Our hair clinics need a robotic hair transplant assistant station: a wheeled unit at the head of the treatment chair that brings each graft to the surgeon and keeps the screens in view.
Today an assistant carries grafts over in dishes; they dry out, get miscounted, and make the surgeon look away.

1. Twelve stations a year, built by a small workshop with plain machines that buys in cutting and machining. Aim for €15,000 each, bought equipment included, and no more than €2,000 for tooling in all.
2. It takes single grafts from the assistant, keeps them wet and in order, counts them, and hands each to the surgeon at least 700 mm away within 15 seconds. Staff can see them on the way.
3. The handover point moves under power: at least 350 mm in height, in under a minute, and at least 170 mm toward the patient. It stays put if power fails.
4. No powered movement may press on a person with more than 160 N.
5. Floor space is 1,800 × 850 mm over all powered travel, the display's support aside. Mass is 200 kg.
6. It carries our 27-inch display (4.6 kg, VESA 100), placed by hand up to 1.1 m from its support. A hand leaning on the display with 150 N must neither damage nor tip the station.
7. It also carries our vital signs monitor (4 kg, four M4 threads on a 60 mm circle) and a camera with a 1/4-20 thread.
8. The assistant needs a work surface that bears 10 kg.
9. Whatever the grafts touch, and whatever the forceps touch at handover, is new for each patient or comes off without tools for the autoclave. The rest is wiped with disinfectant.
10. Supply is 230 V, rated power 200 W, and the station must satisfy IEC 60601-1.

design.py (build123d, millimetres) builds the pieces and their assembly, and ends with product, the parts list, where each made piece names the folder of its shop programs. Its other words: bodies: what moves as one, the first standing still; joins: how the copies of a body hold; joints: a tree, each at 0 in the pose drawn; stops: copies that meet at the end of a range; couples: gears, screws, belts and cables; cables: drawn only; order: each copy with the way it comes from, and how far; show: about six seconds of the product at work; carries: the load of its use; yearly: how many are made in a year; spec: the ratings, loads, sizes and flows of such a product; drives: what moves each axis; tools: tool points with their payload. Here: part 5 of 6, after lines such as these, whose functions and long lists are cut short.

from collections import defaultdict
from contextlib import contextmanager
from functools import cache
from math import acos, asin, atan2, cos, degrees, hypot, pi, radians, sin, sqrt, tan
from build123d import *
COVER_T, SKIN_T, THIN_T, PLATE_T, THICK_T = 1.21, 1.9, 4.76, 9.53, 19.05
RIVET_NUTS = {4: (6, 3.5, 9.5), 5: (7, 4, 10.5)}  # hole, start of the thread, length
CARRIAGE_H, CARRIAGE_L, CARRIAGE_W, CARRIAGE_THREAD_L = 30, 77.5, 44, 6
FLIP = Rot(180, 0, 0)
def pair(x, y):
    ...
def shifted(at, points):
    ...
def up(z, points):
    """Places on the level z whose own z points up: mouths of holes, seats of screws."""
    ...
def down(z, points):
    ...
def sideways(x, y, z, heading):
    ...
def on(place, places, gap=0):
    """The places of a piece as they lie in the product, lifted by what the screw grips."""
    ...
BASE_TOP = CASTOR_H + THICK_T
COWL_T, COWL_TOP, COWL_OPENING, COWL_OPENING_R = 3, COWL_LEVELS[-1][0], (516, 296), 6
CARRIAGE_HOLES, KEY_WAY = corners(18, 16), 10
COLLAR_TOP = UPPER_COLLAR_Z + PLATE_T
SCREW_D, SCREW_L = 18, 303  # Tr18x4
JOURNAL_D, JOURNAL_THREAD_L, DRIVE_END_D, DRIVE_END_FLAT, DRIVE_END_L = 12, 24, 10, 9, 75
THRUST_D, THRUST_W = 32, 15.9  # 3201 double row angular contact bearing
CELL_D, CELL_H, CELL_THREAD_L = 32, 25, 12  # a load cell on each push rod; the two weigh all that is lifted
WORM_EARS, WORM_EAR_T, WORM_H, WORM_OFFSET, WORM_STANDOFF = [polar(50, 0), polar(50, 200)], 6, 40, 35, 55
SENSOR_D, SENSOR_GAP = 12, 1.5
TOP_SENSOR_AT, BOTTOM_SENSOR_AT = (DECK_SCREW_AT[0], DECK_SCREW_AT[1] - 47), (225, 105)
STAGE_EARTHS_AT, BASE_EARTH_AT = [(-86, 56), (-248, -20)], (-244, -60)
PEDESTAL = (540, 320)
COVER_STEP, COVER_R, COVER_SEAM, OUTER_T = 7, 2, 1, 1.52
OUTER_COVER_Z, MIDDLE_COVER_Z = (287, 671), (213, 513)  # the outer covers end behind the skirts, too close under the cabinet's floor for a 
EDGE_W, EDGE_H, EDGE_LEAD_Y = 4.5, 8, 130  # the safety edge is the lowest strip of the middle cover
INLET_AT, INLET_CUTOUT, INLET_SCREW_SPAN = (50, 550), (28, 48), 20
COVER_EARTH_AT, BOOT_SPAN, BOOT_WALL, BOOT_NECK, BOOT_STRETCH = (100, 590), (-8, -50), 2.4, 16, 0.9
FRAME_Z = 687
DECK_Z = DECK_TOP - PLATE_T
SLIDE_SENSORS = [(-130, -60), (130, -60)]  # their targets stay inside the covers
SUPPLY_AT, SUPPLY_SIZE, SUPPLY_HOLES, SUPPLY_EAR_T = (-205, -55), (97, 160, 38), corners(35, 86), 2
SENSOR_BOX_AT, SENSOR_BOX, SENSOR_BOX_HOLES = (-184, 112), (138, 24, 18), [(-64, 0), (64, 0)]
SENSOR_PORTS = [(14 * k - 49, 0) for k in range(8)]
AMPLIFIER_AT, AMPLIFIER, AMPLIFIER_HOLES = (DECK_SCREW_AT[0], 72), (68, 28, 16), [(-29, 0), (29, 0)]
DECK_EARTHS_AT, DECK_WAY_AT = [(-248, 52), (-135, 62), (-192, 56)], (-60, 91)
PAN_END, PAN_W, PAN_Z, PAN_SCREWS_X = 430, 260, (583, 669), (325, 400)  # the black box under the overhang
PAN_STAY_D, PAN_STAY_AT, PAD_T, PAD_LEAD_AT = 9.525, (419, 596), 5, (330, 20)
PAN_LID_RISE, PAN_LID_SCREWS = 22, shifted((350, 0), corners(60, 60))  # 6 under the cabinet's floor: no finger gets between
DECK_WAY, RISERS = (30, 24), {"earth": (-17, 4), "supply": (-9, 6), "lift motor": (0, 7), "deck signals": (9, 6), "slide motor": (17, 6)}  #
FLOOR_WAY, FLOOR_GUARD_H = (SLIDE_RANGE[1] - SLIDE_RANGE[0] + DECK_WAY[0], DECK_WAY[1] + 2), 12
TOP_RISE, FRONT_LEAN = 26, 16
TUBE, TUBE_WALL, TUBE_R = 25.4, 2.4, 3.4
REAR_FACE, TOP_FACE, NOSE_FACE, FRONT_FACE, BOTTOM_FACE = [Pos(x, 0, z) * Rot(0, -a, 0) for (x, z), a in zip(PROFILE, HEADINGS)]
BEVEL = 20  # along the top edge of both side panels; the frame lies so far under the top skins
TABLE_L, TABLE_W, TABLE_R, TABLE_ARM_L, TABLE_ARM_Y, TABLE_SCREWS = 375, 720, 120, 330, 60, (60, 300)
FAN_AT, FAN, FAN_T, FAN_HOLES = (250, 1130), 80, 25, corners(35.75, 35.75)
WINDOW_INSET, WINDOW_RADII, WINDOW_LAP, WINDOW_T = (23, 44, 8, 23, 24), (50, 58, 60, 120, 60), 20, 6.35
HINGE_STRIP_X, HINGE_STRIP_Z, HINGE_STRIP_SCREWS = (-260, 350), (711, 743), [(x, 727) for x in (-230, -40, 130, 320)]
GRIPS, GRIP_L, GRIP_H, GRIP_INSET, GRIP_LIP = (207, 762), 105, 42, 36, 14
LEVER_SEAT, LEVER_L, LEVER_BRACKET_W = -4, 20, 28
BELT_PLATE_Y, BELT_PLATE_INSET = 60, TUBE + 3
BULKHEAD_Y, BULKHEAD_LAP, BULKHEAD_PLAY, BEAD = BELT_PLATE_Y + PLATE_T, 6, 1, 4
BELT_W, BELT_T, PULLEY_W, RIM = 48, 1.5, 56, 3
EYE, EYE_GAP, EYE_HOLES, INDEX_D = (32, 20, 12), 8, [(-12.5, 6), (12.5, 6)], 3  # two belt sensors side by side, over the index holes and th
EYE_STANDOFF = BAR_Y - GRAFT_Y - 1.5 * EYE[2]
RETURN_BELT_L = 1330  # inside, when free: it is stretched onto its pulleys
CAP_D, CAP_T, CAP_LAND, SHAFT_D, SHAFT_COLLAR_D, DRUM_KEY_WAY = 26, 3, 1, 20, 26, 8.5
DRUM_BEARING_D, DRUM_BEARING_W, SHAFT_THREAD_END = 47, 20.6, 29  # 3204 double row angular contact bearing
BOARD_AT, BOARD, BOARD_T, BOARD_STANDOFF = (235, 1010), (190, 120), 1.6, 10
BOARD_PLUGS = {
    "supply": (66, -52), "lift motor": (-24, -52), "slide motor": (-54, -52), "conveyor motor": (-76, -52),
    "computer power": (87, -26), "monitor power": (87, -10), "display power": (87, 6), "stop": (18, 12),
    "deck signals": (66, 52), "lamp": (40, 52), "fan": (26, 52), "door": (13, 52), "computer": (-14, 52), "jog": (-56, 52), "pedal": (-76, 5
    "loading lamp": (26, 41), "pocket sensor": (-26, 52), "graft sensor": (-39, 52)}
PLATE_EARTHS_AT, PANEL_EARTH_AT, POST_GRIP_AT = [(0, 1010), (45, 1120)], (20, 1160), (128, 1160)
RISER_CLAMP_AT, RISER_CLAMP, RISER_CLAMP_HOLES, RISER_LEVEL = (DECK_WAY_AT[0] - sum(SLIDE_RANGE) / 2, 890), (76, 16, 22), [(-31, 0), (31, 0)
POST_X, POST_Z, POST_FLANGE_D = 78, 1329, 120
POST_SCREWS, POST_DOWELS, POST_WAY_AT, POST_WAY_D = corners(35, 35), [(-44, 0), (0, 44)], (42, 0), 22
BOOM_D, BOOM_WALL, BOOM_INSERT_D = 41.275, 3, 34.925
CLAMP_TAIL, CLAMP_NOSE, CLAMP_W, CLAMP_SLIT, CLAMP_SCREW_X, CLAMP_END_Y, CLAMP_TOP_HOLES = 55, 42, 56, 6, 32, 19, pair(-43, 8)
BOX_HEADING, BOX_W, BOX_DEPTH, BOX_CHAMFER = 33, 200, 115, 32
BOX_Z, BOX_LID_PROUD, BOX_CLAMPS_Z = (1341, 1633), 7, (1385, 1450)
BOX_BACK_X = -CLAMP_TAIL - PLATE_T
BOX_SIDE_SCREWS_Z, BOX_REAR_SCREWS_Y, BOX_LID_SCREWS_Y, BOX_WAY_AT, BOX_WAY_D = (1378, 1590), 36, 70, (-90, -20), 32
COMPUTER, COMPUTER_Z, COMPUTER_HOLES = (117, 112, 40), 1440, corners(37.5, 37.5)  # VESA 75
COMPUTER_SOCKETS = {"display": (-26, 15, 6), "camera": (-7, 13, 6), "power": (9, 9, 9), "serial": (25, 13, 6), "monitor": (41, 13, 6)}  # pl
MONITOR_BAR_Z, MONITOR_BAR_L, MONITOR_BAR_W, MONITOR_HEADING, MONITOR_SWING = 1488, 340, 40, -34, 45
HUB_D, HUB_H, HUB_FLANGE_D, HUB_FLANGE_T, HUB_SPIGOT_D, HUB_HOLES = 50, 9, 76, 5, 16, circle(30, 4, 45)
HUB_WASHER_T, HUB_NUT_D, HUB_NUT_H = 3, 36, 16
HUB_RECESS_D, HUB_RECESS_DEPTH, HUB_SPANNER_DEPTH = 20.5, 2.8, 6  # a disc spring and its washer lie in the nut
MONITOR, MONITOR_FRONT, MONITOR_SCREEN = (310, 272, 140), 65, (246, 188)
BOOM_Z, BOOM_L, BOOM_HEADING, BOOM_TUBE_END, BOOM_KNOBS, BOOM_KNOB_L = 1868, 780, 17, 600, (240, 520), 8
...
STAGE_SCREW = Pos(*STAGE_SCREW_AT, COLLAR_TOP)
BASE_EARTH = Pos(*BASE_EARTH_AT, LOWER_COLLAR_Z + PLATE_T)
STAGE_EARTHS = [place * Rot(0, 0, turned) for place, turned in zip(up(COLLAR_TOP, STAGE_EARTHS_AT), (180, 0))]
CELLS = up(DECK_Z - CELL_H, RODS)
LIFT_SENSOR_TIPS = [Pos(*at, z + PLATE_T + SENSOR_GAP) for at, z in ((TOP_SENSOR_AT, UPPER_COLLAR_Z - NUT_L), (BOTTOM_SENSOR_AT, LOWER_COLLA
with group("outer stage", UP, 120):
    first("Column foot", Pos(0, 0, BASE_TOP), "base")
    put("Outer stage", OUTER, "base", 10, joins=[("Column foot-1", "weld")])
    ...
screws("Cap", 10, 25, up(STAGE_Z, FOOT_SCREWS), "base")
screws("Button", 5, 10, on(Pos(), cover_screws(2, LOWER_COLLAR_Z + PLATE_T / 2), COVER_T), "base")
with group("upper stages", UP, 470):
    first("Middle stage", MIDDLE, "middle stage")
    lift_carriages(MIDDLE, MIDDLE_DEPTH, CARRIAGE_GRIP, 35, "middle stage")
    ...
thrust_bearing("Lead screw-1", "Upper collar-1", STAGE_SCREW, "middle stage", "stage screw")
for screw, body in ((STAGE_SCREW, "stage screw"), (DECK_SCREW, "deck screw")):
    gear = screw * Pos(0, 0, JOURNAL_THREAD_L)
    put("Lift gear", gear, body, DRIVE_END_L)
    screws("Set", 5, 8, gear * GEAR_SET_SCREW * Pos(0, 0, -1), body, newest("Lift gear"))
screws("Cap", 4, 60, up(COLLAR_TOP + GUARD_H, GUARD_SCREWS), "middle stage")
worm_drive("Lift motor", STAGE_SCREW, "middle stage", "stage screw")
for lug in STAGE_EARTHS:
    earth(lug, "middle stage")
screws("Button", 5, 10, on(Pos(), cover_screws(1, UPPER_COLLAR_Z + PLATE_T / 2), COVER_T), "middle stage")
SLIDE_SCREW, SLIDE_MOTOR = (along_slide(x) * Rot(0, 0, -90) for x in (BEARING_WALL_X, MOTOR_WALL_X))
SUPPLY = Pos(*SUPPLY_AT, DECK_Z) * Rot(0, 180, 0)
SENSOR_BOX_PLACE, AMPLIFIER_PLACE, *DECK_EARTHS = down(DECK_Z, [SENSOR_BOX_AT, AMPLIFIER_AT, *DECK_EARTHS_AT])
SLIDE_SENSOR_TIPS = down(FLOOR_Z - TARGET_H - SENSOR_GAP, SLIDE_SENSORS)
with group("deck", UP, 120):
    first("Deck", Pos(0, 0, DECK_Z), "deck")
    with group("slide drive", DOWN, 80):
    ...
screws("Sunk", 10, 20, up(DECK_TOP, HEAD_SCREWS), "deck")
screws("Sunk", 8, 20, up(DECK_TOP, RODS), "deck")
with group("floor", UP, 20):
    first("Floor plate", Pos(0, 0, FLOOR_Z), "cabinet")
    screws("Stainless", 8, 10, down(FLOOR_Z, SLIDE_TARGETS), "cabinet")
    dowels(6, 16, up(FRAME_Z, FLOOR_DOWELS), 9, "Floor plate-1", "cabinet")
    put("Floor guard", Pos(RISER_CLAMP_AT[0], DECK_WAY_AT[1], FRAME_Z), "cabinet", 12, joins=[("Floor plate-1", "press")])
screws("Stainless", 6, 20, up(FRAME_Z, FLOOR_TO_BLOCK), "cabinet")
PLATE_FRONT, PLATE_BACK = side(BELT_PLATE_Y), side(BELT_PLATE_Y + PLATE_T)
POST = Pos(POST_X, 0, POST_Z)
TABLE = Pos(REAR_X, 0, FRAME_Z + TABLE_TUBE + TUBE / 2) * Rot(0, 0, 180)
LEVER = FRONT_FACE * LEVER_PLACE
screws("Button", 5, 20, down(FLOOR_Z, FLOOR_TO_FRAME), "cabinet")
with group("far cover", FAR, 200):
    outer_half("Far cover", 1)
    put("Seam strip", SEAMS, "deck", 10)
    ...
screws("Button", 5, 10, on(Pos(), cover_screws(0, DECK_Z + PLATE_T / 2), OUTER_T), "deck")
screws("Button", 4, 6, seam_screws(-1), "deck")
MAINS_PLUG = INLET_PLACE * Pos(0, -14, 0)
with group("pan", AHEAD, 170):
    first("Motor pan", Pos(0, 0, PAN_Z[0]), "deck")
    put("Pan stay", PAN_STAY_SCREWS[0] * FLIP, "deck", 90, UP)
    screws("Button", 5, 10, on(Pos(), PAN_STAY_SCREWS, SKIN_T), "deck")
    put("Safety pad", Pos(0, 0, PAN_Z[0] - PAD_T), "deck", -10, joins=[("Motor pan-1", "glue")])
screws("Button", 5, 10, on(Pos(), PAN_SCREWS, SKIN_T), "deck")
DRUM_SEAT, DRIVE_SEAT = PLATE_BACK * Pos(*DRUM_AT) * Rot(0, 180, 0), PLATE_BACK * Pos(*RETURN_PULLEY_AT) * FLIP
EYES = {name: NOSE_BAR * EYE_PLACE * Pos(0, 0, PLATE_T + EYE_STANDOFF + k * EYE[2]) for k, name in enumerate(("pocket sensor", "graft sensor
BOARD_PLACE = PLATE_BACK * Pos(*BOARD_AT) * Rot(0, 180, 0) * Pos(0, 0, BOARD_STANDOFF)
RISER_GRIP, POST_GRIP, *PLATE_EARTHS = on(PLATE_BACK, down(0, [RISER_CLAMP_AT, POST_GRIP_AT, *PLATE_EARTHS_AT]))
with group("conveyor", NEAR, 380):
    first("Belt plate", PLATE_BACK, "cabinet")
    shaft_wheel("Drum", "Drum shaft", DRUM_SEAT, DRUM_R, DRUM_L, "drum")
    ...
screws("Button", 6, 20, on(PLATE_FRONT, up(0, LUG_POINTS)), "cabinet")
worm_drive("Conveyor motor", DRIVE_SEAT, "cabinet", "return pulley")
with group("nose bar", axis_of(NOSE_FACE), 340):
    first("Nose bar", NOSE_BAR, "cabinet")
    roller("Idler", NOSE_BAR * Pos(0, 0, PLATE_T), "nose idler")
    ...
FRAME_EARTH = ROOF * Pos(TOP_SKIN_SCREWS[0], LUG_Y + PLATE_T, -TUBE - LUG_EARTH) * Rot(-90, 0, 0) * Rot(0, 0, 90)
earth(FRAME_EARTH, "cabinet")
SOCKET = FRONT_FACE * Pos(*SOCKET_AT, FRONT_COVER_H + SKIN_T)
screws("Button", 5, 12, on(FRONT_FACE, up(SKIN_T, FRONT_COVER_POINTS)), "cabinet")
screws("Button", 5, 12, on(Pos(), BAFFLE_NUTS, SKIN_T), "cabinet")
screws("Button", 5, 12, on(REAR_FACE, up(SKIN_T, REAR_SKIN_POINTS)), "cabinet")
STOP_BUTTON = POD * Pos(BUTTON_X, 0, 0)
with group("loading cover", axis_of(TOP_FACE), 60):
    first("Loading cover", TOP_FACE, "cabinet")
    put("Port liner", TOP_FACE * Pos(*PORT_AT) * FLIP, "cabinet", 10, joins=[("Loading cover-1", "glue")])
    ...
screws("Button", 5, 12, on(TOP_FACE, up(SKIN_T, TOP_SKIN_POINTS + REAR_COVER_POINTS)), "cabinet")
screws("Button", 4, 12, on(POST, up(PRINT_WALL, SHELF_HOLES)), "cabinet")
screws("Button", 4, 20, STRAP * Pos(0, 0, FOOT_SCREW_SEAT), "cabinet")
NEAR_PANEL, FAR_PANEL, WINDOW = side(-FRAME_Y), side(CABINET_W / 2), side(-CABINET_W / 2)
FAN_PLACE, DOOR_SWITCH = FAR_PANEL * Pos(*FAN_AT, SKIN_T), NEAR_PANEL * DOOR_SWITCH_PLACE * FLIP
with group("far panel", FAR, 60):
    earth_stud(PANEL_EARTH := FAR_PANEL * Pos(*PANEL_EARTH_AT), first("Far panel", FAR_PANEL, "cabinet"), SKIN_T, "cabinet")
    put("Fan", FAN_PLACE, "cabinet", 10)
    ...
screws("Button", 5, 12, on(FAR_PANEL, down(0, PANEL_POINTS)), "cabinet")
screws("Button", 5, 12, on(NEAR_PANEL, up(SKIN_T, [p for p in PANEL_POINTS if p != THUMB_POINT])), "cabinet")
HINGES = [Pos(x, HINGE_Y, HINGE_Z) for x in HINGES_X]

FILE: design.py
with group("window", NEAR, 30):
    first("Window", WINDOW, "window")
    put("Hinge strip", WINDOW * Pos(0, 0, WINDOW_T), "window", 10)
    put("Washer M4", on(WINDOW, down(0, HINGE_STRIP_SCREWS)), "window", 5)
    screws("Button", 4, 12, on(WINDOW, down(0, HINGE_STRIP_SCREWS), WASHERS[4][2]), "window")
    put("Magnet", WINDOW * DOOR_MAGNET_PLACE, "window", -8, joins=[("Window-1", "glue")])
    put("Catch strike", WINDOW * CATCH_PLACES[0] * FLIP, "window", 5)
    screws("Button", 3, 8, on(WINDOW * CATCH_PLACES[0], STRIKE_SCREWS, WINDOW_T), "window")
    put("Catch strike", WINDOW * CATCH_PLACES[1] * FLIP, "window", 5, joins=[("Window-1", "glue")])  # structural tape, like the grip in front of it
    put("Window grip", [WINDOW * Pos(*under(TOP_FACE, s, GRIP_INSET), WINDOW_T) * Rot(0, 0, TOP_RISE) for s in GRIPS], "window", 10, joins=[("Window-1", "glue")])  # structural tape
    for hinge in HINGES:
        step([copy("Hinge frame leaf", hinge, "cabinet"), copy("Hinge window leaf", hinge, "window")], NEAR, 10)
        screws("Sunk", 4, 10, on(hinge, hinge_screws(1)), "window")
screws("Sunk", 4, 30, [p for hinge in HINGES for p in on(hinge, hinge_screws(-1))], "cabinet")
put("Table", TABLE, "cabinet", 10)
screws("Sunk", 5, 16, on(TABLE, up(THIN_T, TABLE_POINTS)), "cabinet")
for k, (x, y) in enumerate(pair(TABLE_ARM_L, TABLE_ARM_Y), 1):
    put("Tube plug", TABLE * sideways(x, y, -TUBE / 2, 0), "cabinet", 15, joins=[(f"Table arm-{k}", "press")])

# ---- post, box and monitor
with group("post", UP, 20):
    first("Post flange", POST, "cabinet")
    put("Post", POST, "cabinet", 15, joins=[("Post flange-1", "weld")])
screws("Button", 8, 20, on(POST, up(PLATE_T, POST_SCREWS)), "cabinet")
put("Grommet", POST * Pos(*POST_WAY_AT, PLATE_T), "cabinet", 12, joins=[("Post flange-1", "press")])
BOX = Pos(POST_X, 0, 0) * Rot(0, 0, BOX_HEADING)
BOX_BACK, BOX_CLAMPS = BOX * BOX_BACK_PLACE, [BOX * Pos(0, 0, z) for z in BOX_CLAMPS_Z]
COMPUTER_PLACE = BOX_BACK * Pos(0, COMPUTER_Z) * Rot(0, 180, 0)
with group("box", UP, POST_L):
    first("Box back", BOX_BACK, "cabinet")
    put("Post clamp", BOX_CLAMPS, "cabinet", 10, axis_of(BOX_BACK), [("Post-1", "clamp")])
    screws("Sunk", 5, 20, on(BOX_BACK, down(0, BOX_CLAMP_POINTS)), "cabinet")
    put("Computer", COMPUTER_PLACE, "cabinet", 10)
    screws("Button", 4, 16, on(BOX_BACK, up(PLATE_T, shifted((0, COMPUTER_Z), COMPUTER_HOLES))), "cabinet")
    put("Box lid", [BOX * Pos(0, 0, BOX_Z[1] - THICK_T), BOX * Pos(0, 0, BOX_Z[0] + THICK_T) * FLIP], "cabinet", 25)
    put("Box grommet", BOX * Pos(*BOX_WAY_AT, BOX_Z[1]), "cabinet", 12, joins=[("Box lid-1", "press")])
    screws("Button", 5, 20, on(BOX_BACK, up(PLATE_T, BOX_LID_POINTS)), "cabinet")
    put("Box cover", BOX * Pos(0, 0, BOX_Z[0] + BOX_LID_PROUD), "cabinet", BOX_DEPTH + 10, axis_of(BOX_BACK * FLIP))
    screws("Button", 5, 10, on(BOX, BOX_SIDE_SCREWS, SKIN_T), "cabinet")
    screws("Button", 5, 12, on(BOX, BOX_REAR_SCREWS, SKIN_T), "cabinet")
screws("Cap", 6, 50, BOX_CLAMPS[0] * CLAMP_SCREW, "cabinet")
put("Clamp knob", BOX_CLAMPS[1] * CLAMP_SCREW, "cabinet", 55)
MONITOR_BAR = Pos(POST_X, 0, MONITOR_BAR_Z) * Rot(0, 0, MONITOR_HEADING)
MONITOR_CLAMP = MONITOR_BAR * Pos(0, 0, PLATE_T) * Rot(0, 0, 180)
HUB = Pos(point(MONITOR_BAR, MONITOR_BAR_L, 0, PLATE_T + HUB_WASHER_T))
MONITOR_PLACE = HUB * Pos(0, 0, HUB_H + HUB_FLANGE_T)
LEAD_PLUG = MONITOR_PLACE * sideways(MONITOR_PANEL_DEPTH - MONITOR[0] / 2, *MONITOR_LEAD_AT, 180)
with group("monitor bar", UP, 340):
    first("Post clamp", MONITOR_CLAMP, "cabinet")
    put("Monitor bar", MONITOR_BAR, "cabinet", -10)
    screws("Cap", 6, 25, on(MONITOR_CLAMP, down(-PLATE_T, CLAMP_TOP_HOLES)), "cabinet")
    put("Nylon washer M16", HUB * Pos(0, 0, -HUB_WASHER_T), "monitor", 8)
    with group("monitor", UP, 40):
        first("Monitor hub", HUB, "monitor")
        monitor_pin = put("Dowel 6x24", HUB * HUB_PIN * FLIP, "monitor", -28, joins=[("Monitor hub-1", "press")])
        face = MONITOR_PLACE * MONITOR_FACE.location
        step([copy("Monitor", MONITOR_PLACE, "monitor"), copy("Monitor screen", face * Pos(0, SCREEN_Z, -4), "monitor"), copy("Monitor knob", face * Pos(*MONITOR_KNOB_AT), "monitor")], UP, 10)
        screws("Cap", 4, 12, on(HUB, down(HUB_H, HUB_HOLES)), "monitor")
    under_bar = HUB * Pos(0, 0, -HUB_WASHER_T - PLATE_T) * FLIP
    put("Nylon washer M10", under_bar, "monitor", 22)
    put("Washer M10", under_bar * Pos(0, 0, WASHERS[10][2]), "monitor", 22)
    put("Small disc spring", under_bar * Pos(0, 0, 2 * WASHERS[10][2]), "monitor", 22)
    put("Hub nut", under_bar * Pos(0, 0, WASHERS[10][2]), "monitor", 22, joins=[("Monitor hub-1", "glue")])  # thread locker
join("clamp", "Post clamp-3", "Post-1")
screws("Cap", 6, 50, MONITOR_CLAMP * CLAMP_SCREW, "cabinet")
put("Lead plug", LEAD_PLUG, "monitor", 16, joins=[("Monitor-1", "press")])  # held by its contacts

# ---- booms: each swivel is a knuckle's pivot in two flanged bushes, and a disc spring under its locknut sets the friction
BOOM = Pos(POST_X, 0, BOOM_Z) * Rot(0, 0, BOOM_HEADING)
OUTER_BOOM = Pos(point(BOOM, BOOM_L, 0, ELBOW_STEP)) * Rot(0, 0, OUTER_BOOM_HEADING)
DROP_KNUCKLE = OUTER_BOOM * Pos(OUTER_BOOM_L, 0, 0) * Rot(0, 0, 180)
ROOT_SLEEVE, BARREL = Pos(POST_X, 0, BOOM_Z - SWIVEL_DROP), BOOM * Pos(BOOM_L, 0, -BARREL_AXIS)
DROP_SLEEVE = Pos(point(DROP_KNUCKLE, 0, 0, -SWIVEL_DROP)) * Rot(0, 0, DISPLAY_HEADING + 180)
TILT = Pos(*point(DROP_KNUCKLE, 0, 0, 0)[:2], DISPLAY_Z) * Rot(0, 0, DISPLAY_HEADING)
ROLL = TILT * Pos(BRACKET_REACH + LINING_T, 0, 0) * Location(Plane.YZ) * Rot(0, 0, DISPLAY_ROLL)
DISPLAY_PLACE = ROLL * Pos(0, 0, VESA_T)
LENGTHWISE = Rot(0, 90, 0)
ARM_CLAMP = BOOM * Pos(ARM_CLAMP_AT, 0, 0)
ARM = ARM_CLAMP * Pos(0, *ARM_BALL) * Rot(0, 0, ARM_HEADING - BOOM_HEADING)
CAMERA = ARM * Pos(*CAMERA_SEAT) * Rot(0, 0, CAMERA_HEADING - ARM_HEADING)


def bushes(sleeve, name, body):
    return put("Bush", [sleeve, sleeve * Pos(0, 0, -SLEEVE_L) * FLIP], body, 45, joins=[(name, "press")])[0]


def stop_pin(knuckle, name, body):
    return dowels(STOP_D, STOP_L, [knuckle * STOP_PIN], KNUCKLE_PIN_DEPTH, name, body)[0]


def pivot_nut(knuckle, name, body):
    """The nut presses the disc spring from 1.6 down to 1.2, which gives 1.2 kN and 4 Nm of friction; it then takes thread locker."""
    seat, t = knuckle * Pos(0, 0, PIVOT_END - 0.5) * FLIP, LARGE_WASHERS[12][2]
    for piece, z in (("Pivot washer", 0), ("Disc spring", t), ("Locknut M12", t + DISC_H)):
        last = put(piece, seat * Pos(0, 0, z), body, 25)
    join("glue", last, name)


def tube_screws(sleeve, body):
    screws("Button", 5, 8, on(sleeve, radial(BOOM_D, SLEEVE_SCREW_Z, SLEEVE_SCREWS)), body)


def friction_stack(face, backing, backing_t, cones, body, travel):
    """Lining, its backing and conical washers, every other one turned over, on a face; returns the seat of the nut or head."""
    put("Friction lining", face, body, travel)
    put(backing, face * Pos(0, 0, LINING_T), body, travel + 8)
    face = face * Pos(0, 0, LINING_T + backing_t)
    for k in range(cones):
        put("Conical washer", face * Pos(0, 0, CONE_H) * FLIP if k % 2 else face, body, travel, axis_of(face))
        face = face * Pos(0, 0, CONE_H)
    return face


with group("boom", UP, 100):
    first("Knuckle", BOOM, "boom")
    put("Boom tube", BOOM * Pos(KNUCKLE_SEAT, 0, 0) * LENGTHWISE, "boom", 20, joins=[("Knuckle-1", "weld")])
    root_pin = stop_pin(BOOM, "Knuckle-1", "boom")
    with group("root sleeve", DOWN, 100):
        root_bush = bushes(ROOT_SLEEVE, first("Swivel sleeve", ROOT_SLEEVE, "cabinet"), "cabinet")
    pivot_nut(BOOM, "Knuckle-1", "boom")
tube_screws(ROOT_SLEEVE, "cabinet")
with group("boom insert", axis_of(BOOM * LENGTHWISE), BOOM_TUBE_END - BOOM_INSERT_START + 10):
    first("Elbow barrel", BARREL, "boom")
    put("Boom insert", BOOM * Pos(BOOM_INSERT_START, 0, 0) * LENGTHWISE, "boom", -15, joins=[("Elbow barrel-1", "weld")])
    elbow_bush = bushes(BARREL, "Elbow barrel-1", "boom")
put("Spring pin", on(BOOM, up(-BOOM_PIN_L / 2, [(s, 0) for s in BOOM_PINS])), "boom", BOOM_PIN_L + 5, joins=[("Boom tube-1", "press"), ("Boom insert-1", "press")])
wound("Boom wrap", BOOM * LENGTHWISE, "boom", ("Boom tube-1", "clamp"))  # each wrap is drawn tight by its hook and loop seam
put("Boom knob", on(BOOM, up(BOOM_INSERT_D / 2 + BOOM_KNOB_L, [(s, 0) for s in BOOM_KNOBS])), "boom", BOOM_KNOB_L + 4)
with group("outer boom", UP, 160):
    first("Knuckle", OUTER_BOOM, "outer boom")
    put("Outer boom", OUTER_BOOM * Pos(KNUCKLE_SEAT, 0, 0) * LENGTHWISE, "outer boom", 20, joins=[("Knuckle-2", "weld")])
    put("Knuckle", DROP_KNUCKLE, "outer boom", 20, axis_of(OUTER_BOOM * LENGTHWISE), [("Outer boom-1", "weld")])
    elbow_pin = stop_pin(OUTER_BOOM, "Knuckle-2", "outer boom")
    drop_pin = stop_pin(DROP_KNUCKLE, "Knuckle-3", "outer boom")
    with group("drop sleeve", DOWN, 100):
        drop_bush = bushes(DROP_SLEEVE, first("Swivel sleeve", DROP_SLEEVE, "drop"), "drop")
    pivot_nut(DROP_KNUCKLE, "Knuckle-3", "outer boom")
pivot_nut(OUTER_BOOM, "Knuckle-2", "outer boom")
wound("Outer wrap", OUTER_BOOM * LENGTHWISE, "outer boom", ("Outer boom-1", "clamp"))
with group("drop", DOWN, 100):
    first("Tilt block", TILT, "drop")
    tilt_pin, = dowels(SMALL_STOP_D, 32, [TILT * TILT_PIN], TILT_PIN_DEPTH, "Tilt block-1", "drop")
    put("Drop tube", TILT * Pos(0, 0, TILT_NECK), "drop", TILT_SPIGOT + 5)
    screws("Button", 5, 10, on(TILT, radial(BOOM_D, TILT_NECK + TILT_SPIGOT / 2)), "drop")
    cheek = TILT * sideways(0, -TILT_FLATS / 2, 0, -90)
    tilt_lining = put("Friction lining", cheek, "drop", 5)
    with group("display head", axis_of(cheek), 70):
        first("Tilt bracket", TILT * BRACKET_PLACE, "tilt")
        roll_pin = put("Dowel 6x16", TILT * ROLL_PIN * Pos(0, 0, -PLATE_T - 0.6), "tilt", 14, joins=[("Tilt bracket-1", "press")])
        roll_lining = put("Friction lining", ROLL * Pos(0, 0, -LINING_T), "display", 5)
        put("VESA plate", ROLL, "display", 10)
        roll_bolt = screws("Sunk", 8, 35, DISPLAY_PLACE, "display")
        roll_seat = friction_stack(ROLL * Pos(0, 0, -LINING_T - PLATE_T) * FLIP, "Backing washer", LARGE_WASHERS[8][2], 1, "display", 22)
        put("Locknut M8", roll_seat, "display", 18, joins=[(roll_bolt, "glue")])  # thread locker
    # At 3.1 kN in its bolt the tilt's two linings hold 13.5 Nm, three times the display's 4.5. Five washers in series are pressed 0.5, so 0.06 of wear costs an eighth; the nut takes that up.
    screws("Cap", 8, 70, friction_stack(cheek * Pos(0, 0, LINING_T + PLATE_T), "Tilt keeper", THIN_T, TILT_CONES, "drop", 5), "drop")
    put("Locknut M8", TILT * sideways(0, TILT_FLATS / 2, 0, 90), "drop", 18)
tube_screws(DROP_SLEEVE, "drop")
step([copy("Display", DISPLAY_PLACE, "display"), copy("Display panel", DISPLAY_PLACE * DISPLAY_PANEL_AT, "display")], axis_of(ROLL), 15)
screws("Cap", 4, 16, on(ROLL, down(0, VESA_HOLES)), "display")
step([copy("Arm clamp", ARM_CLAMP, "boom"), *(copy(f"Arm {name}", ARM, "camera arm") for name in ("ball", "lock", "head")), *(copy(f"Arm {name} rod", ARM * rod, "camera arm") for name, rod in zip(("upper", "lower"), ARM_RODS))], axis_of(BOOM * Rot(90, 0, 0)), 45)
join("clamp", "Arm clamp-1", "Boom insert-1")
screws("Set", 6, 10, ARM_CLAMP * ARM_CLAMP_SCREW, "boom")
# The rods come fixed in the bought arm
join("press", "Arm upper rod-1", "Arm ball-1", "Arm lock-1")
join("press", "Arm lower rod-1", "Arm lock-1", "Arm head-1")
put("Camera", CAMERA, "camera arm", 10)
ROD_TIE = ARM * ARM_RODS[0] * Pos(0, 0, 120) * Rot(0, 0, -90)
wound("Rod tie", ROD_TIE, "camera arm", ("Arm upper rod-1", "tie"))
BAR_TIE = MONITOR_BAR * Pos(268, 0, 0) * LENGTHWISE
wound("Bar tie", BAR_TIE, "cabinet", ("Monitor bar-1", "tie"))
POST_TIE = Pos(POST_X, 0, 1736) * Rot(0, 0, 180)
DROP_TIES = [TILT * Pos(0, 0, z - DISPLAY_Z) * Rot(0, 0, 180) for z in (1720, 1825)]
wound("Cable tie", POST_TIE, "cabinet", ("Post-1", "tie"))
for tie in DROP_TIES:
    wound("Cable tie", tie, "drop", ("Drop tube-1", "tie"))
POST_BUNDLE = [Vector(POST_X + 46, -68, 1493), Vector(POST_X + 8, -38, 1630)]
wound("Post spiral", Location(Plane(POST_BUNDLE[0], z_dir=POST_BUNDLE[1] - POST_BUNDLE[0])), "cabinet")
wound("Drop spiral", DROP_TIES[0] * Pos(CABLE_DROP, 0, 17), "drop")


def cable(d, *runs, finish="black rubber"):
    """Each run is a body and its stations: a point, which the cable passes smoothly, or a point and its direction."""
    stations = [(body, *(s if len(s) == 2 else (s, None))) for body, *some in runs for s in some]
    points = [Vector(*s[1]) for s in stations]
    chords = [(b - a).normalized() for a, b in zip(points, points[1:])]
    ways = [Vector(*way) if way else a + b for (_, _, way), a, b in zip(stations, chords[:1] + chords, chords + chords[-1:])]
    through = [[s[0], [round(v, 1) for v in p], [round(v, 3) for v in way.normalized()]] for s, p, way in zip(stations, points, ways)]
    return {"d": d, "finish": finish, "through": through}


def station(place, at, way=None):
    return (point(place, *at), tuple((place * Pos(*way)).position - place.position)) if way else point(place, *at)


def sensor_port(k):
    """The last two stations of a lead that is plugged into the sensor box."""
    return [station(SENSOR_BOX_PLACE, (*SENSOR_PORTS[k], SENSOR_BOX[2] + out), DOWN) for out in (22, 0)]


def plug(name, lift=24):
    """The last two stations of a cable that ends on the controller board."""
    x, y = BOARD_PLUGS[name]
    return station(BOARD_PLACE, (x, y, BOARD_T + lift), DOWN), station(BOARD_PLACE, (x, y, BOARD_T + 6), DOWN)


def far_bay(name, rise, out=48):
    """Where a cable turns in to its plug, coming from above (rise over 0) or below."""
    x, y = BOARD_PLUGS[name]
    return station(BOARD_PLACE, (x, y + rise, out), (0, -rise, 0)), *plug(name, 14)


def from_board(name, rise, out=48):
    return [(p, tuple(-v for v in way)) for p, way in far_bay(name, rise, out)[::-1]]


def stage_loop(y, left, *start):
    """From the middle stage through a hanging loop, which pays out as the deck rises; returns a run on each."""
    right, low = -122, 400
    loop = ((right, y, COLLAR_TOP - 12), DOWN), ((right, y, low), DOWN), (((left + right) / 2, y, low - (right - left) / 2), BEHIND)
    return ("middle stage", *start, *loop), ("deck", ((left, y, low), UP), ((left, y, 520), UP))


def lift_lead(d, y, k, *start):
    return cable(d, *stage_loop(y, SENSOR_BOX_AT[0] + SENSOR_PORTS[k][0], *start), ("deck", *sensor_port(k)))


def through_clamp(place, dx):
    return [station(place, (dx, s * RISER_CLAMP[1] / 2, RISER_LEVEL), (0, -1, 0)) for s in (1, -1)]


def riser(name, runs, *end):
    """From the deck through the slot in the cabinet's floor, and in a bow that gives the slide its slack, to the clamp on the belt plate."""
    dx, d = RISERS[name]
    x, y = DECK_WAY_AT[0] + dx, DECK_WAY_AT[1]
    rise = ("deck", ((x, y, DECK_Z - 4), UP), ((x, y, FRAME_Z + FLOOR_GUARD_H), UP))
    return cable(d, *runs, rise, ("cabinet", (x + 17, 165, 785), *through_clamp(RISER_GRIP, dx), *end), finish="green plastic" if name == "earth" else "black rubber")


def board_riser(name, runs, *end):
    dx = RISERS[name][0]
    return riser(name, runs, ((25 + dx, 96, 945 - dx), AHEAD), *end)


def onto_lug(lug):
    return station(lug, (14, 0, 1), (-1, 0, -0.5))


def off_lug(lug):
    return station(lug, (14, 0, 1), (1, 0, 0.5))


def earth_wire(body, *stations, lug):
    return cable(2.5, (body, *stations, onto_lug(lug)), finish="green plastic")


def from_inlet(dy, dz):
    """From a terminal of the mains inlet out through the neck of its boot."""
    return [((depth - PEDESTAL[0] / 2, INLET_AT[0] + dy, INLET_AT[1] + dz), AHEAD) for depth in (30, 7 - BOOT_SPAN[1])]


def through_plate(name, way=FAR):
    """Through its grommet, from the graft chamber to the far bay or back."""
    x, z = LEAD_POINTS[name]
    return [((x, y, z), way) for y in (BELT_PLATE_Y - 3, BULKHEAD_Y + 1)[::way[1]]]


def from_lamp(name):
    place, length = LAMPS[name]
    return station(PLATE_FRONT * place, (16 - length / 2, 0, 7), BEHIND)


def round_the_post(dx, dy, low=0):
    """Round the post's clamps, from the height given up, and through the spiral wrap."""
    run = POST_BUNDLE[1] - POST_BUNDLE[0]
    turns = [(POST_X + x + dx, y + dy, z) for x, y, z in ((70, -12, 1385), (62, -66, 1440)) if z >= low]
    return turns + [(tuple(POST_BUNDLE[0] + run * share + Vector(dx, dy)), tuple(run)) for share in (0, 0.5, 1)]


def out_of_cabinet(name, slot, dx, dy):
    """Through the anchorage, the belt plate and the post's flange."""
    x, z = LEAD_POINTS[name]
    way = [((POST_X + POST_WAY_AT[0] + dx, dy, level), UP) for level in (POST_Z - 22, POST_Z + PLATE_T)]
    return *through_clamp(POST_GRIP, slot), ((x + POST_GRIP_AT[0] + slot) / 2, 94, z - 15), *through_plate(name, NEAR), *way


def outlet(name, slot, dx, dy):
    """From a fused outlet of the board to the top of the post's flange."""
    x, y = BOARD_PLUGS[name]
    leads = [(p, tuple(-v for v in way)) for p, way in plug(name, 20)[::-1]]
    return *leads, (POST_GRIP_AT[0] + slot, 130 - y / 2, BOARD_AT[1] + y + 30), (POST_GRIP_AT[0] + slot, 100, 1110), *out_of_cabinet(name, slot, dx, dy)


def computer_port(name, dx, dy, way):
    """Between a socket in the top of the computer, over the plug that stands in it, and the hole in the box's lid."""
    top, x = COMPUTER_Z + COMPUTER[1] / 2, BOX_BACK_X - COMPUTER[2] / 2
    socket = [(x, -COMPUTER_SOCKETS[name][0], z) for z in (top - 8, top + 45)]
    hole = [(BOX_WAY_AT[0] + dx, BOX_WAY_AT[1] + dy, z) for z in (BOX_Z[1] - THICK_T - 4, BOX_Z[1] + 15)]
    return [station(BOX, p, way) for p in (socket + hole)[::way[2]]]


def along_boom(dy, drop, end):
    """Up through the post's tie, in a slack turn round the root and under the boom inside its wrap."""
    tie = [station(POST_TIE, (drop, dy, z), UP) for z in (0, 12)]
    turn_round = [(POST_X + x, y, z) for x, y, z in ((-drop, -32 - dy, 1785), (16, -48 - dy, 1812))]
    wrapped = [(WRAP_START, drop), (BOOM_TUBE_END, drop), (WRAP_END, drop - (BOOM_D - BOOM_INSERT_D) / 2)]
    return ("cabinet", *end, *tie, turn_round[0]), ("boom", turn_round[1], *(station(BOOM, (s, -dy, -z), AHEAD) for s, z in wrapped))


def to_display(d, dy, start):
    """On round the elbow's far side, under the outer boom and down behind the drop tube."""
    elbow = [(ARM_CLAMP_AT, 14 - dy, -38), (BOOM_L - 8, 46 - dy, -24), (BOOM_L + 45 - dy, 20, 14)]
    ties = [station(tie, (CABLE_DROP, dy, z), DOWN) for tie, levels in zip(DROP_TIES[::-1], ((12, 0), (58, 12, 0))) for z in levels]
    return cable(d, *along_boom(dy, CABLE_DROP, start), ("boom", *(station(BOOM, p) for p in elbow[:2])),
                 ("outer boom", station(BOOM, elbow[2]), *(station(OUTER_BOOM, (s, -dy, -CABLE_DROP), AHEAD) for s in (WRAP_START, OUTER_BOOM_L - WRAP_START)), station(OUTER_BOOM, (OUTER_BOOM_L - 18, 34 - dy, -62))),
                 ("drop", *ties, station(TILT, (-CABLE_DROP, 45 - 3 * dy, 90))), ("display", station(DISPLAY_PLACE, (100 - 5 * dy, -45, -55)), station(DISPLAY_PLACE, (100 - 5 * dy, -80, 0), UP)))


def motor_end(seat, can_l):
    return station(seat, (-78 - can_l, WORM_OFFSET, WORM_STANDOFF + WORM_H / 2), BEHIND)


def sensor_end(tip):
    return station(tip, (0, 0, SENSOR_L), UP)


SUPPLY_TERMINALS = [station(SUPPLY, (x, SUPPLY_SIZE[1] / 2 - 7, 16), way) for x, way in ((30, DOWN), (-30, UP))]
EDGE_X, EDGE_Z = 1.5 - cover_room(1)[0] / 2, MIDDLE_COVER_Z[0] + EDGE_H
CABLES = [
    cable(7, ("deck", station(MAINS_PLUG, (0, 0, 50), UP), (-372, 50, 520)), ("base", (-440, 50, 390), (-560, 60, 130), ((-760, 80, 3.5), BEHIND), ((-900, 90, 3.5), BEHIND))),
    cable(6, ("deck", *from_inlet(-3, 2), ((-182, 16, 548), NEAR), ((-210, -14, 550), BEHIND), (-236, 6, 576), SUPPLY_TERMINALS[0])),
    earth_wire("deck", *from_inlet(3, 4), (-200, 53, 574), (-214, 52, 618), lug=DECK_EARTHS[0]),
    earth_wire("deck", *from_inlet(5, 0), (-200, 70, 562), (-226, 90, 558), (-252, 99, 556), lug=COVER_EARTHS[1] * Pos(0, 0, OUTER_T)),
    earth_wire("deck", *from_inlet(0, -5), (-200, 32, 540), (-234, -60, 540), (-254, -96, 555), lug=COVER_EARTHS[-1] * Pos(0, 0, OUTER_T)),
    cable(3, *stage_loop(STAGE_EARTHS_AT[0][1], -160, off_lug(STAGE_EARTHS[0]), (-115, 56, 510)), ("deck", (-158, 56, 612), onto_lug(DECK_EARTHS[2])), finish="green plastic"),
    cable(3, ("middle stage", off_lug(STAGE_EARTHS[1]), ((-202, -20, 490), DOWN), ((-202, -20, 310), DOWN), ((-202, -40, 290), NEAR)),
          ("base", ((-202, -60, 310), UP), ((-202, -60, 410), UP), onto_lug(BASE_EARTH)), finish="green plastic"),
    cable(2.5, ("middle stage", ((-EDGE_X, -20, EDGE_Z), UP), ((-EDGE_X, 0, EDGE_Z + 20), FAR), ((-EDGE_X, 20, EDGE_Z), DOWN))),
    lift_lead(2.5, 116, 2, ((EDGE_X, EDGE_LEAD_Y, EDGE_Z), UP), ((EDGE_X, EDGE_LEAD_Y, COLLAR_TOP + 4), UP), ((-225, EDGE_LEAD_Y, 535), AHEAD), ((-150, EDGE_LEAD_Y - 4, 535), AHEAD)),
    lift_lead(3.5, 109, 3, sensor_end(LIFT_SENSOR_TIPS[0]), (205, -42, 595), (245, -15, 565), (250, 105, 545), ((205, 142, 535), BEHIND), ((-60, 142, 535), BEHIND)),
    lift_lead(3.5, 102, 4, sensor_end(LIFT_SENSOR_TIPS[1]), (212, 124, 542), ((180, 136, 535), BEHIND), ((-60, 136, 535), BEHIND)),
    cable(3.5, ("deck", sensor_end(SLIDE_SENSOR_TIPS[1]), (112, -38, 556), ((60, 5, 560), BEHIND), ((-70, 5, 560), BEHIND), (-128, 46, 556), (-149, 90, 565), *sensor_port(6))),
    cable(3.5, ("deck", sensor_end(SLIDE_SENSOR_TIPS[0]), (-150, -30, 552), (-163, 90, 565), *sensor_port(5))),
    cable(3, ("deck", ((*PAD_LEAD_AT, PAN_Z[0]), UP), (322, 50, 612), (285, 108, 612), ((180, 149, 616), BEHIND), ((-40, 149, 616), BEHIND), (-112, 128, 576), *sensor_port(7))),
    *(cable(3, ("deck", station(cell, (0, CELL_D / 2, CELL_H / 2), FAR), station(AMPLIFIER_PLACE, (10 * s, AMPLIFIER[1] / 2, 10), NEAR))) for s, cell in zip((-1, 1), CELLS)),
    cable(3.5, ("deck", station(AMPLIFIER_PLACE, (0, -AMPLIFIER[1] / 2, 10), NEAR), (162, 126, 618), ((120, 152, 606), BEHIND), ((-130, 152, 606), BEHIND), (-204, 136, 578), *sensor_port(1))),
    riser("earth", [("deck", off_lug(DECK_EARTHS[1]), (-96, 72, 616))], (-36, 100, 950), (20, 100, 985), (34, 82, 1006), onto_lug(PLATE_EARTHS[0])),
    board_riser("deck signals", [("deck", station(SENSOR_BOX_PLACE, (SENSOR_BOX[0] / 2 - 11, 0, 12), AHEAD), (-100, 118, 612), (-80, 122, 590), (-57, 108, 596))], (86, 136, 940), (150, 158, 982), *far_bay("deck signals", -30)),
    *(board_riser(name, runs, (BOARD_AT[0] - BOARD_PLUGS[name][0] - 45, 130, 942 - RISERS[name][0]), *plug(name, 20)) for name, runs in (
        ("supply", [("deck", SUPPLY_TERMINALS[1], (-165, 40, 590), (-95, 72, 594))]),
        ("lift motor", [*stage_loop(70, -212, motor_end(STAGE_SCREW, 100), (-48, 94, 560), (-98, 74, 535)), ("deck", ((-189, 70, 543), AHEAD), (-110, 78, 548), (-66, 88, 585))]),
        ("slide motor", [("deck", station(SLIDE_MOTOR, (0, 17, SLIDE_MOTOR_L - 6), FAR), (395, 10, 618), (300, 112, 624), ((150, 142, 626), BEHIND), ((30, 142, 626), BEHIND), (-20, 116, 606))]))),
    earth_wire("cabinet", off_lug(PLATE_EARTHS[1]), (76, 110, 1140), (72, 160, 1175), lug=PANEL_EARTH * Pos(0, 0, SKIN_T)),
    earth_wire("cabinet", off_lug(PLATE_EARTHS[1]), (100, 112, 1128), (180, 112, 1160), (222, 94, 1206), lug=FRAME_EARTH),
    cable(6, ("cabinet", motor_end(DRIVE_SEAT, 70), (176, 146, 800), (230, 150, 850), (300, 136, 880), *far_bay("conveyor motor", -40))),
    cable(3, ("cabinet", from_lamp("Lamp"), (16, 42, 1168), *through_plate("lamp"), (30, 118, 1150), (116, 150, 1104), (172, 142, 1112), *far_bay("lamp", 22))),
    cable(3, ("cabinet", from_lamp("Loading lamp"), (-228, 42, 1024), *through_plate("loading lamp"), (-190, 112, 1020), (60, 160, 1056), (180, 152, 1084), *far_bay("loading lamp", 16, 56))),

    *(cable(3, ("cabinet", station(eye, (-EYE[0] / 2, 0, EYE[2] / 2), BEHIND), (LEAD_POINTS[name][0] + 16, -30, LEAD_POINTS[name][1] - 6), *through_plate(name),
                (LEAD_POINTS[name][0] - 24, 116 - 12 * k, 1360), (BOARD_AT[0] - BOARD_PLUGS[name][0] + 16, 130 - 12 * k, 1160), *far_bay(name, 30))) for k, (name, eye) in enumerate(EYES.items())),
    cable(2.5, ("cabinet", station(FAN_PLACE, (-10, -FAN / 2, FAN_T / 2), (0, -1, 0)), (228, 138, 1060), *plug("fan"))),
    cable(3, ("cabinet", station(DOOR_SWITCH, (0, 0, 8), UP), station(TOP_FACE, (170, -135, -56)), station(TOP_FACE, (129, -80, -56), FAR), *through_plate("door"), (-150, 116, 1080), (110, 140, 1122), (196, 136, 1124), *far_bay("door", 30))),
    cable(5, ("cabinet", station(STOP_BUTTON, (0, 0, -24), DOWN), station(TOP_FACE, (25, 0, 2)), station(TOP_FACE, (32, 0, -48)), station(TOP_FACE, (84, 10, -66)), *through_plate("stop"), (-170, 124, 1052), (60, 150, 1040), (185, 146, 1024), *plug("stop"))),
    cable(4, ("cabinet", station(LEVER, (0, 0, -LEVER_L), DOWN), station(FRONT_FACE, (104, -138, -50)), station(FRONT_FACE, (160, -132, -50)), station(FRONT_FACE, (180, -100, -46), FAR), *through_plate("jog"), (480, 112, 1180), (340, 128, 1140), *far_bay("jog", 30))),
    cable(3, ("cabinet", station(SOCKET, (0, 0, -16), DOWN), (420, 105, 900), (330, 128, 975), *far_bay("pedal", -25))),
    cable(6, ("cabinet", *outlet("computer power", -9, -3.2, 3.2), *round_the_post(-3.2, 3.2), (POST_X - 22, -44, 1695), (POST_X - 50, -56, 1698), *computer_port("power", 5, 0, DOWN))),
    cable(4, ("cabinet", *from_board("computer", 30), (160, 135, 1110), (POST_GRIP_AT[0] - 10, 112, 1112), *out_of_cabinet("computer", -17, -3.2, -3.2), *round_the_post(-3.2, -3.2), (POST_X - 16, -52, 1686), (POST_X - 48, -66, 1688), *computer_port("serial", 0, -3, DOWN))),
    cable(6, ("cabinet", *outlet("monitor power", 9, 3.2, 3.2), (140, -6, 1368), (178, -45, 1348), (220, -88, 1360), (262, -120, 1386), (276, -132, 1450), *(station(BAR_TIE, (3, 0, z), UP) for z in (0, 12)), (346, -160, 1472), (360, -100, 1480)),
          ("monitor", station(MONITOR_PLACE, (-20, 125, 20)), station(MONITOR_PLACE, (-10, MONITOR[2] - MONITOR_FRONT, 50), NEAR))),
    cable(4, ("monitor", station(MONITOR_PLACE, (-60, MONITOR[2] - MONITOR_FRONT, 40), FAR), station(MONITOR_PLACE, (-95, 115, 10))),
          ("cabinet", (252, -66, 1450), (236, -64, 1376), (196, -62, 1372), *round_the_post(3.2, 3.2, 1440), (POST_X - 8, -58, 1678), (POST_X - 44, -78, 1680), *computer_port("monitor", 0, -8, DOWN)), finish="grey plastic"),
    to_display(6, 3.2, [*outlet("display power", 17, 3.2, -3.2), *round_the_post(3.2, -3.2), (POST_X - 22, -26, 1690)]),
    to_display(5, -3, [*computer_port("display", 2, 7, UP), (POST_X - 48, -30, 1695)]),
    cable(3, *along_boom(0, CABLE_DROP + 6, [*computer_port("camera", -5, 4, UP), (POST_X - 54, -32, 1698)]),
          ("camera arm", station(ARM, (10, -38, -42)), *(station(ROD_TIE, (9, 0, z), UP) for z in (0, 12)), station(ARM, (170, -20, -72)), station(ARM, (222, -22, 10)), station(ARM, (244, -34, 100)), station(ARM, (270, 22, 170)), station(CAMERA, (-58, -8, 0)), station(CAMERA, (-30, 0, 12), AHEAD))),
    cable(4, ("monitor", station(LEAD_PLUG, (0, 0, 66), UP), *(station(MONITOR_PLACE, p) for p in ((-241, -18, 112), (-226, -22, 80), (-198, -20, 68), (-204, -10, 44), (-228, 4, 48), (-222, 40, 34), (-150, 105, 25))),
              station(MONITOR_PLACE, (-90, MONITOR[2] - MONITOR_FRONT, 40), NEAR)), finish="#9cc4ea plastic"),
]


# ================================================================ pieces
STEEL, SHEET_STEEL, ALU, SHEET_ALU, STAINLESS, ACETAL = "mild steel S235", "steel DC01", "aluminium 6061-T6", "aluminium 5052-H32", "stainless steel 304", "acetal (POM)"
WHITE, BLACK, DARK, ZINC = "white paint", "black paint", "#3b3f46 paint", "zinc steel"
RUSTLESS = ("stainless steel", "stainless steel")  # finish and material of what is bought for the graft chamber
MADE = {
    (STEEL, BLACK): "Base plate, Rear tube, Top tube, Nose tube, Front tube, Bottom tube, Cross tube, Nose rung, Table arm, Plate lug, Saddle cheek, Saddle strap, Post shelf, Pulley arm, Lever bracket",
    (STEEL, "blackened steel"): "Column foot, Column head, Outer stage, Inner stage, Lower collar, Collar gusset, Upper collar",
    (STEEL, ZINC): "Lift yoke, Push rod",
    ("structural steel S355", BLACK): "Post flange, Post, Boom tube, Boom insert, Outer boom, Elbow barrel, Drop tube, Monitor bar",
    ("alloy steel 42CrMo4", BLACK): "Knuckle",
    ("steel C45", "blackened steel"): "Lift gear, Swivel sleeve",
    (SHEET_STEEL, BLACK): "Bulkhead",
    (SHEET_STEEL, ZINC): "Seam strip",
    (SHEET_ALU, WHITE): "Inner cover, Middle cover, Near cover, Far cover, Near panel, Far panel, Rear skin, Rear hatch, Front cover, Top skin, Hinge strip, Table, Box cover, Front baffle",
    (SHEET_ALU, DARK): "Loading cover",
    (SHEET_ALU, "#74777e paint"): "Window grip",
    (SHEET_ALU, BLACK): "Motor pan, Pan lid",
    (ALU, "aluminium"): "Middle stage, Deck, Floor plate, Pan stay, Bearing wall, Motor wall, Nut block, Bearing housing, Drum housing, Bar spacer, Hinge spacer",
    (ALU, "black anodised"): "Belt plate, Drum, Return pulley, Post clamp, Box back, Tilt block, Tilt bracket, VESA plate",
    (STAINLESS, "stainless steel"): "Tension bar, Nose bar, Wiper bracket, Sponge bracket, Nip guard, Drip guide, Tilt keeper",
    ("stainless steel 430", "stainless steel"): "Pick bezel, Catch strike",
    ("stainless steel 316", "stainless steel"): "Drum shaft, Drive shaft",
    ("stainless steel 303", "stainless steel"): "Axle, Hub cap, Monitor hub, Hub nut",
    (ACETAL, "black plastic"): "Nose pulley, Idler, Box lid",
    ("ABS", "black plastic"): "Base cowl",
    ("PETG", "#3b3f46 plastic"): "Gear guard, Port liner, Button pod, Post foot",
    ("PETG", DARK): "Nose hood, Nose chin",
    ("acrylic", "clear"): "Port pane",
    ("acrylic", "#e01800 clear"): "Window",
    ("felt", "white felt"): "Wiper felt",
    ("FR4", "green plastic"): "Controller board",
}
PIECES = {name: {"folder": name.lower().replace(" ", "_"), "material": material, "finish": finish} for (material, finish), names in MADE.items() for name in names.split(", ")}
PIECES["Upper collar"]["threads"] = tapped(SENSOR_D, up(PLATE_T, [TOP_SENSOR_AT, BOTTOM_SENSOR_AT]), PLATE_T, 1)
PIECES["Deck"]["threads"] = tapped(SENSOR_D, up(PLATE_T, SLIDE_SENSORS), PLATE_T, 1)
PIECES["Monitor hub"]["threads"] = [thread(10, (0, 0, HUB_SPIGOT_END - 18), (0, 0, HUB_SPIGOT_END - 3), True)]
PIECES["Hub nut"]["threads"] = tapped(10, [Pos(0, 0, HUB_NUT_H)], HUB_NUT_H - HUB_RECESS_DEPTH)
for name, wheel_l in (("Drum shaft", DRUM_L), ("Drive shaft", PULLEY_W)):
    PIECES[name]["threads"] = [thread(SHAFT_D, (0, 0, DRUM_BEARING_W - 0.4), (0, 0, SHAFT_THREAD_END), True, 1), *tapped(6, [Pos(0, 0, shaft_end(wheel_l)) * FLIP], 16)]
STANDARD |= {
    "Locknut M12x1": "ISO4035 M12x1", "Locknut M12": "ISO7040 M12", "Locknut M8": "ISO7040 M8", "Nut M3": "ISO4032 M3", "Nut M5": "ISO4032 M5",
    "Washer M4": "ISO7089 M4", "Washer M10": "ISO7089 M10", "Nylon washer M16": "NYLON M16", "Nylon washer M10": "NYLON M10",
    "Clinch nut M3": "CLINCH M3", "Clinch nut M4": "CLINCH M4", "Stud M3x10": "STUD M3x10", "Stud M5x10": "STUD M5x10",
    "Insert M4": "INSERT M4x6", "Magnet": "MAGNET 10x3",
}
PIECES |= {name: {"bought": code, **({"finish": "stainless steel"} if name.startswith(("Button", "Sunk", "Stainless", "Set screw M6x12", "Stud M3", "Nut M3", "Washer")) else {})} for name, code in STANDARD.items()}


def unit(bought, **parts):
    """A unit that is sold as such; each part has its finish, material, grams and threads."""
    for name, (finish, material, grams, *threads) in parts.items():
        PIECES[name.replace("_", " ")] = {"bought": bought, "finish": finish, "material": material, "grams": grams, **({"threads": threads} if threads else {})}


def stud(d, start, end, pitch=None):
    return thread(d, (0, 0, start), (0, 0, end), True, pitch)


unit("twin wheel castor 75 mm, 200 kg, steel fork, with brake, M12 stem", Castor_stem=(ZINC, "steel", 50, stud(12, 0, 16)), Castor_fork=(BLACK, "steel", 720), Castor_wheel=("dark grey plastic", "TPU", 200))
unit("hexagon standoff M6 x 78", Cowl_standoff=(ZINC, "steel", 50, *standoff_threads(6, COWL_TOP - BASE_TOP)))
unit("hexagon standoff M5 x 55", Motor_standoff=(ZINC, "steel", 22, *standoff_threads(5, WORM_STANDOFF)))
unit("hexagon standoff M5 x 22", Lid_standoff=(ZINC, "steel", 9, *standoff_threads(5, PAN_LID_RISE)))
unit("hexagon standoff M3 x 14, stainless", Sensor_standoff=(*RUSTLESS, 2, *standoff_threads(3, EYE_STANDOFF)))
unit("hexagon standoff M5 x 20, stainless", Skin_standoff=(*RUSTLESS, 8, *standoff_threads(5, BEVEL)))
unit("hexagon standoff M3 x 10", Board_standoff=("brass", "brass", 2, *standoff_threads(3, BOARD_STANDOFF)))
unit("lead screw Tr18x4 with machined ends and bronze flange nut", Lead_screw=("steel", "steel", 530, stud(12, THRUST_W - 1, JOURNAL_THREAD_L, 1), thread(8, (0, 0, -SCREW_L), (0, 0, 18 - SCREW_L))), Lead_nut=("bronze", "bronze", 240))
unit("large washer ISO 7093 M8", End_collar=(ZINC, "steel", 6))
unit("large washer ISO 7093 M8, stainless", Backing_washer=("stainless steel", "stainless steel", 6))
unit("hardened washer 13 x 30 x 3", Pivot_washer=("blackened steel", "steel", 13))
unit("conical spring washer DIN 6796 M8", Conical_washer=("blackened steel", "spring steel", 3))
unit("friction washer 28 x 8.4 x 1.6, moulded lining", Friction_lining=("dark grey plastic", "phenolic friction lining", 2))
for size, grams in (("6x16", 3.5), ("6x24", 5), ("6x32", 7), ("8x28", 11)):
    unit(f"hardened dowel pin ISO 8734 {size}", **{f"Dowel_{size}": ("steel", "hardened steel 100Cr6", grams)})
for size, grams in (("4x12", 1.2), ("8x16", 6)):
    unit(f"hardened dowel pin ISO 8734 {size}, stainless C1", **{f"Dowel_{size}": ("stainless steel", "hardened stainless steel", grams)})
unit("hardened diamond locating pin, shank 6 x 9, head 5.95 x 7", Diamond_pin=("steel", "hardened steel 100Cr6", 3))
unit("hardened diamond locating pin, shank 4 x 6, head 3.95 x 6, stainless", Small_diamond_pin=("stainless steel", "hardened stainless steel", 1))
unit("locating pin 8 x 10 with M5 stud, stainless", Nose_pin=(*RUSTLESS, 5, stud(5, 0, -10)))
unit("coiled spring pin ISO 8748 6x40, heavy duty", Spring_pin=("blackened steel", "spring steel", 7))
unit("socket cap screw M5x16 with captive washer, stainless A4-80", Carriage_screw=(*RUSTLESS, 4, stud(5, -WASHERS[5][2], -16)))
unit("shoulder stud M4x6, stainless", Hatch_stud=(*RUSTLESS, 3, stud(4, 0, -6)))
unit("Oldham coupling 25 x 34, bores 10, 4 Nm", Coupling=("aluminium", "aluminium", 35, *tapped(5, COUPLING_SET_SCREWS, 7)))
unit("double row angular contact ball bearing S3204-2RS, stainless, sealed, H1 grease", Drum_bearing_inner=(*RUSTLESS, 55), Drum_bearing_outer=(*RUSTLESS, 105))
unit("deep groove ball bearing S6001-2RS, stainless, sealed, H1 grease", Roller_bearing_inner=(*RUSTLESS, 8), Roller_bearing_outer=(*RUSTLESS, 14))
unit("bearing locknut KM4 M20x1", Bearing_nut=("steel", "steel", 19, thread(SHAFT_D, (0, 0, 0), (0, 0, 6), pitch=1)))
unit("rubber edge grommet for a 54 x 24 slot", Deck_grommet=("black rubber", "rubber EPDM", 6))
unit("rubber upstand grommet for a 256 x 26 slot", Floor_guard=("black rubber", "rubber EPDM", 45))
unit("cable clamp block for five cables of 4 to 7 mm", Riser_clamp=("black plastic", "PA6", 24))
for m, (_, start, length) in RIVET_NUTS.items():
    unit(f"rivet nut M{m}, thin head, knurled", **{f"Rivet_nut_M{m}": (ZINC, "steel", 1.5, thread(m, (0, 0, -start), (0, 0, -length)))})
unit("ribbed end plug for 25.4 square tube", Tube_plug=("black plastic", "LDPE", 4))
unit("large washer ISO 7093 M6", Cowl_washer=("blackened steel", "steel", 3))
unit("double row angular contact ball bearing 3201-2RS", Thrust_bearing_inner=("steel", "steel", 20), Thrust_bearing_outer=("steel", "steel", 38))
unit("DC worm gear motor 24 V 100 W, 40:1, 7 Nm at 75 rpm, hollow shaft, two Hall sensors", Lift_motor=("dark grey paint", "steel", 1900), Lift_motor_output=("steel", "steel", 200))
unit("DC worm gear motor 24 V 20 W, 100:1, 4 Nm at 20 rpm, hollow shaft, two Hall sensors", Conveyor_motor=("dark grey paint", "steel", 1000), Conveyor_motor_output=("steel", "steel", 200))
unit("DC planetary gear motor 24 V 20 W, 19:1, 0.8 Nm at 180 rpm, two Hall sensors", Slide_motor=("dark grey paint", "steel", 560, *tapped(4, SLIDE_MOTOR_HOLES, 8)), Slide_motor_shaft=("steel", "steel", 45))
unit("linear guide rail HGR20 x 520", Rail=("steel", "steel", 1150))
unit("linear guide rail HGR20 x 364", Lift_rail=("steel", "steel", 805))
unit("linear guide carriage HGH20CA, sealed", Carriage=("steel", "steel", 300, *tapped(5, up(CARRIAGE_H, CARRIAGE_HOLES), CARRIAGE_THREAD_L)))
unit("rubber buffer 20 x 15, M5 stud", Buffer=("black rubber", "rubber", 10, stud(5, 0, -8)))
unit("rubber buffer 20 x 30, stainless M5 stud", Tray_foot=("black rubber", "rubber", 16, stud(5, 0, -8)))
unit("safety edge 4.5 x 8, 830 mm, 24 V, normally closed", Safety_edge=("black rubber", "rubber EPDM", 45))
unit("safety contact pad 153 x 250 x 5, 24 V, normally closed", Safety_pad=("black rubber", "rubber EPDM", 190))
unit("inductive limit sensor M12x1, 4 mm range, 24 V, PNP, normally closed", Limit_sensor=("nickel", "brass", 40, stud(12, 0, SENSOR_L, 1)))
unit("medical power supply 230 V to 24 V 400 W, enclosed, covered terminals", Power_supply=("aluminium", "aluminium", 850))
unit("sensor distribution box, eight M8 sockets, 24 V, with 10-core lead", Sensor_box=("grey plastic", "PA6", 90))
unit("tension and compression load cell 2 kN, M8, 350 ohm bridge, 5 V", Load_cell=(*RUSTLESS, 110, stud(8, 0, -CELL_THREAD_L), *tapped(8, [Pos(0, 0, CELL_H)], CELL_THREAD_L + 2)))
unit("summing amplifier for two load cells, 24 V 1 W, 0 to 10 V out", Load_amplifier=("grey plastic", "PA6", 45))
unit("diffuse optical sensor with background suppression, 1 mm spot, 24 V 0.5 W, PNP, IP69K", Pocket_sensor=(*RUSTLESS, 40))
unit("optical contrast sensor, 1 mm spot, 24 V 0.5 W, PNP, IP69K", Graft_sensor=(*RUSTLESS, 40))
unit("insulating boot for a fused and switched IEC inlet", Inlet_boot=("black rubber", "rubber EPDM", 12))
unit("self-adhesive UHMW-PE glide 40 x 7 x 1.5", Glide=("white plastic", "UHMW-PE", 0.4))
unit("mains inlet IEC 60320 C14 250 V 6 A with filter, two fuses and two-pole switch", Mains_inlet=("black plastic", "PA6", 60))
unit("mains cord plug IEC 60320 C13 250 V 10 A", Mains_plug=("black plastic", "PVC", 30))
unit("earth ring terminal M5", Earth_lug=("tin", "copper", 1))
unit("endless elastic polyurethane belt 48 x 1.5 with pockets and index holes, sterile, single use", Graft_belt=("white rubber", "TPU", 170))
unit(f"endless elastic polyurethane flat belt 48 x 1.5, free length {RETURN_BELT_L}, food grade", Return_belt=("white rubber", "TPU", 120))
unit("LED light bar 24 V 7 W, 500 mm", Lamp=("white plastic", "aluminium", 110))
unit("LED light bar 24 V 2 W, 150 mm", Loading_lamp=("white plastic", "aluminium", 35))
unit("PVA sponge 56 x 20 x 48, slit, sterile, single use", Sponge=("white foam", "foam", 6))
unit("gastronorm tray GN 2/4, 20 deep", Drip_tray=("black plastic", "PP", 230))
unit("gastronorm tub GN 1/6, 100 deep", Waste_tub=("black plastic", "PP", 140))
# The fan's screws cut their own threads in its frame
unit("fan 80 x 25, 24 V 2 W", Fan=("black plastic", "PBT-GF30", 80, *tapped(4, down(0, FAN_HOLES), FAN_T)))
unit("filter frame for an 80 mm fan", Fan_filter=("black plastic", "ABS", 20))
unit("filter mat 76 x 8, class M5", Filter_mat=("white felt", "felt", 2))
unit("sanitary silicone sealant", Bulkhead_seal=("black rubber", "silicone rubber", 150))
unit("self-adhesive closed cell silicone foam tape 6 x 3", Rib_seal=("black foam", "foam", 3))
unit("latching stop button 22 mm, 24 V 3 A, two contacts, normally closed", Stop_button=("black plastic", "PA6", 35, stud(22, 0, -24, 1)))
unit("panel nut M22x1", Stop_button_nut=("black plastic", "PA6", 2, thread(22, (0, 0, 0), (0, 0, 5), pitch=1)))
unit("four-way jog switch M12x1, 24 V, momentary", Jog_lever=("steel", "steel", 25, stud(12, 0, -LEVER_L, 1)), Jog_knob=("white plastic", "ABS", 3))
unit("foot switch socket M12x1, 24 V", Pedal_socket=("black plastic", "PA6", 15, stud(12, 0, -16, 1)))
unit("reed switch 24 V, flange mount", Door_switch=("black plastic", "ABS", 5))
unit("sealed magnetic catch 20 N, flange mount", Window_catch=("black plastic", "ABS", 22))
unit("thumb screw M5x12", Thumb_screw=("black plastic", "steel", 7, stud(5, 0, -12)))
unit("thumb screw M4x10, stainless", Guard_screw=(*RUSTLESS, 12, stud(4, 0, -10)))
unit("clamp knob M6x50", Clamp_knob=("black plastic", "steel", 22, stud(6, 0, -50)))
unit("clamp knob M8x20, stainless", Bar_knob=(*RUSTLESS, 70, stud(8, 0, -20)))
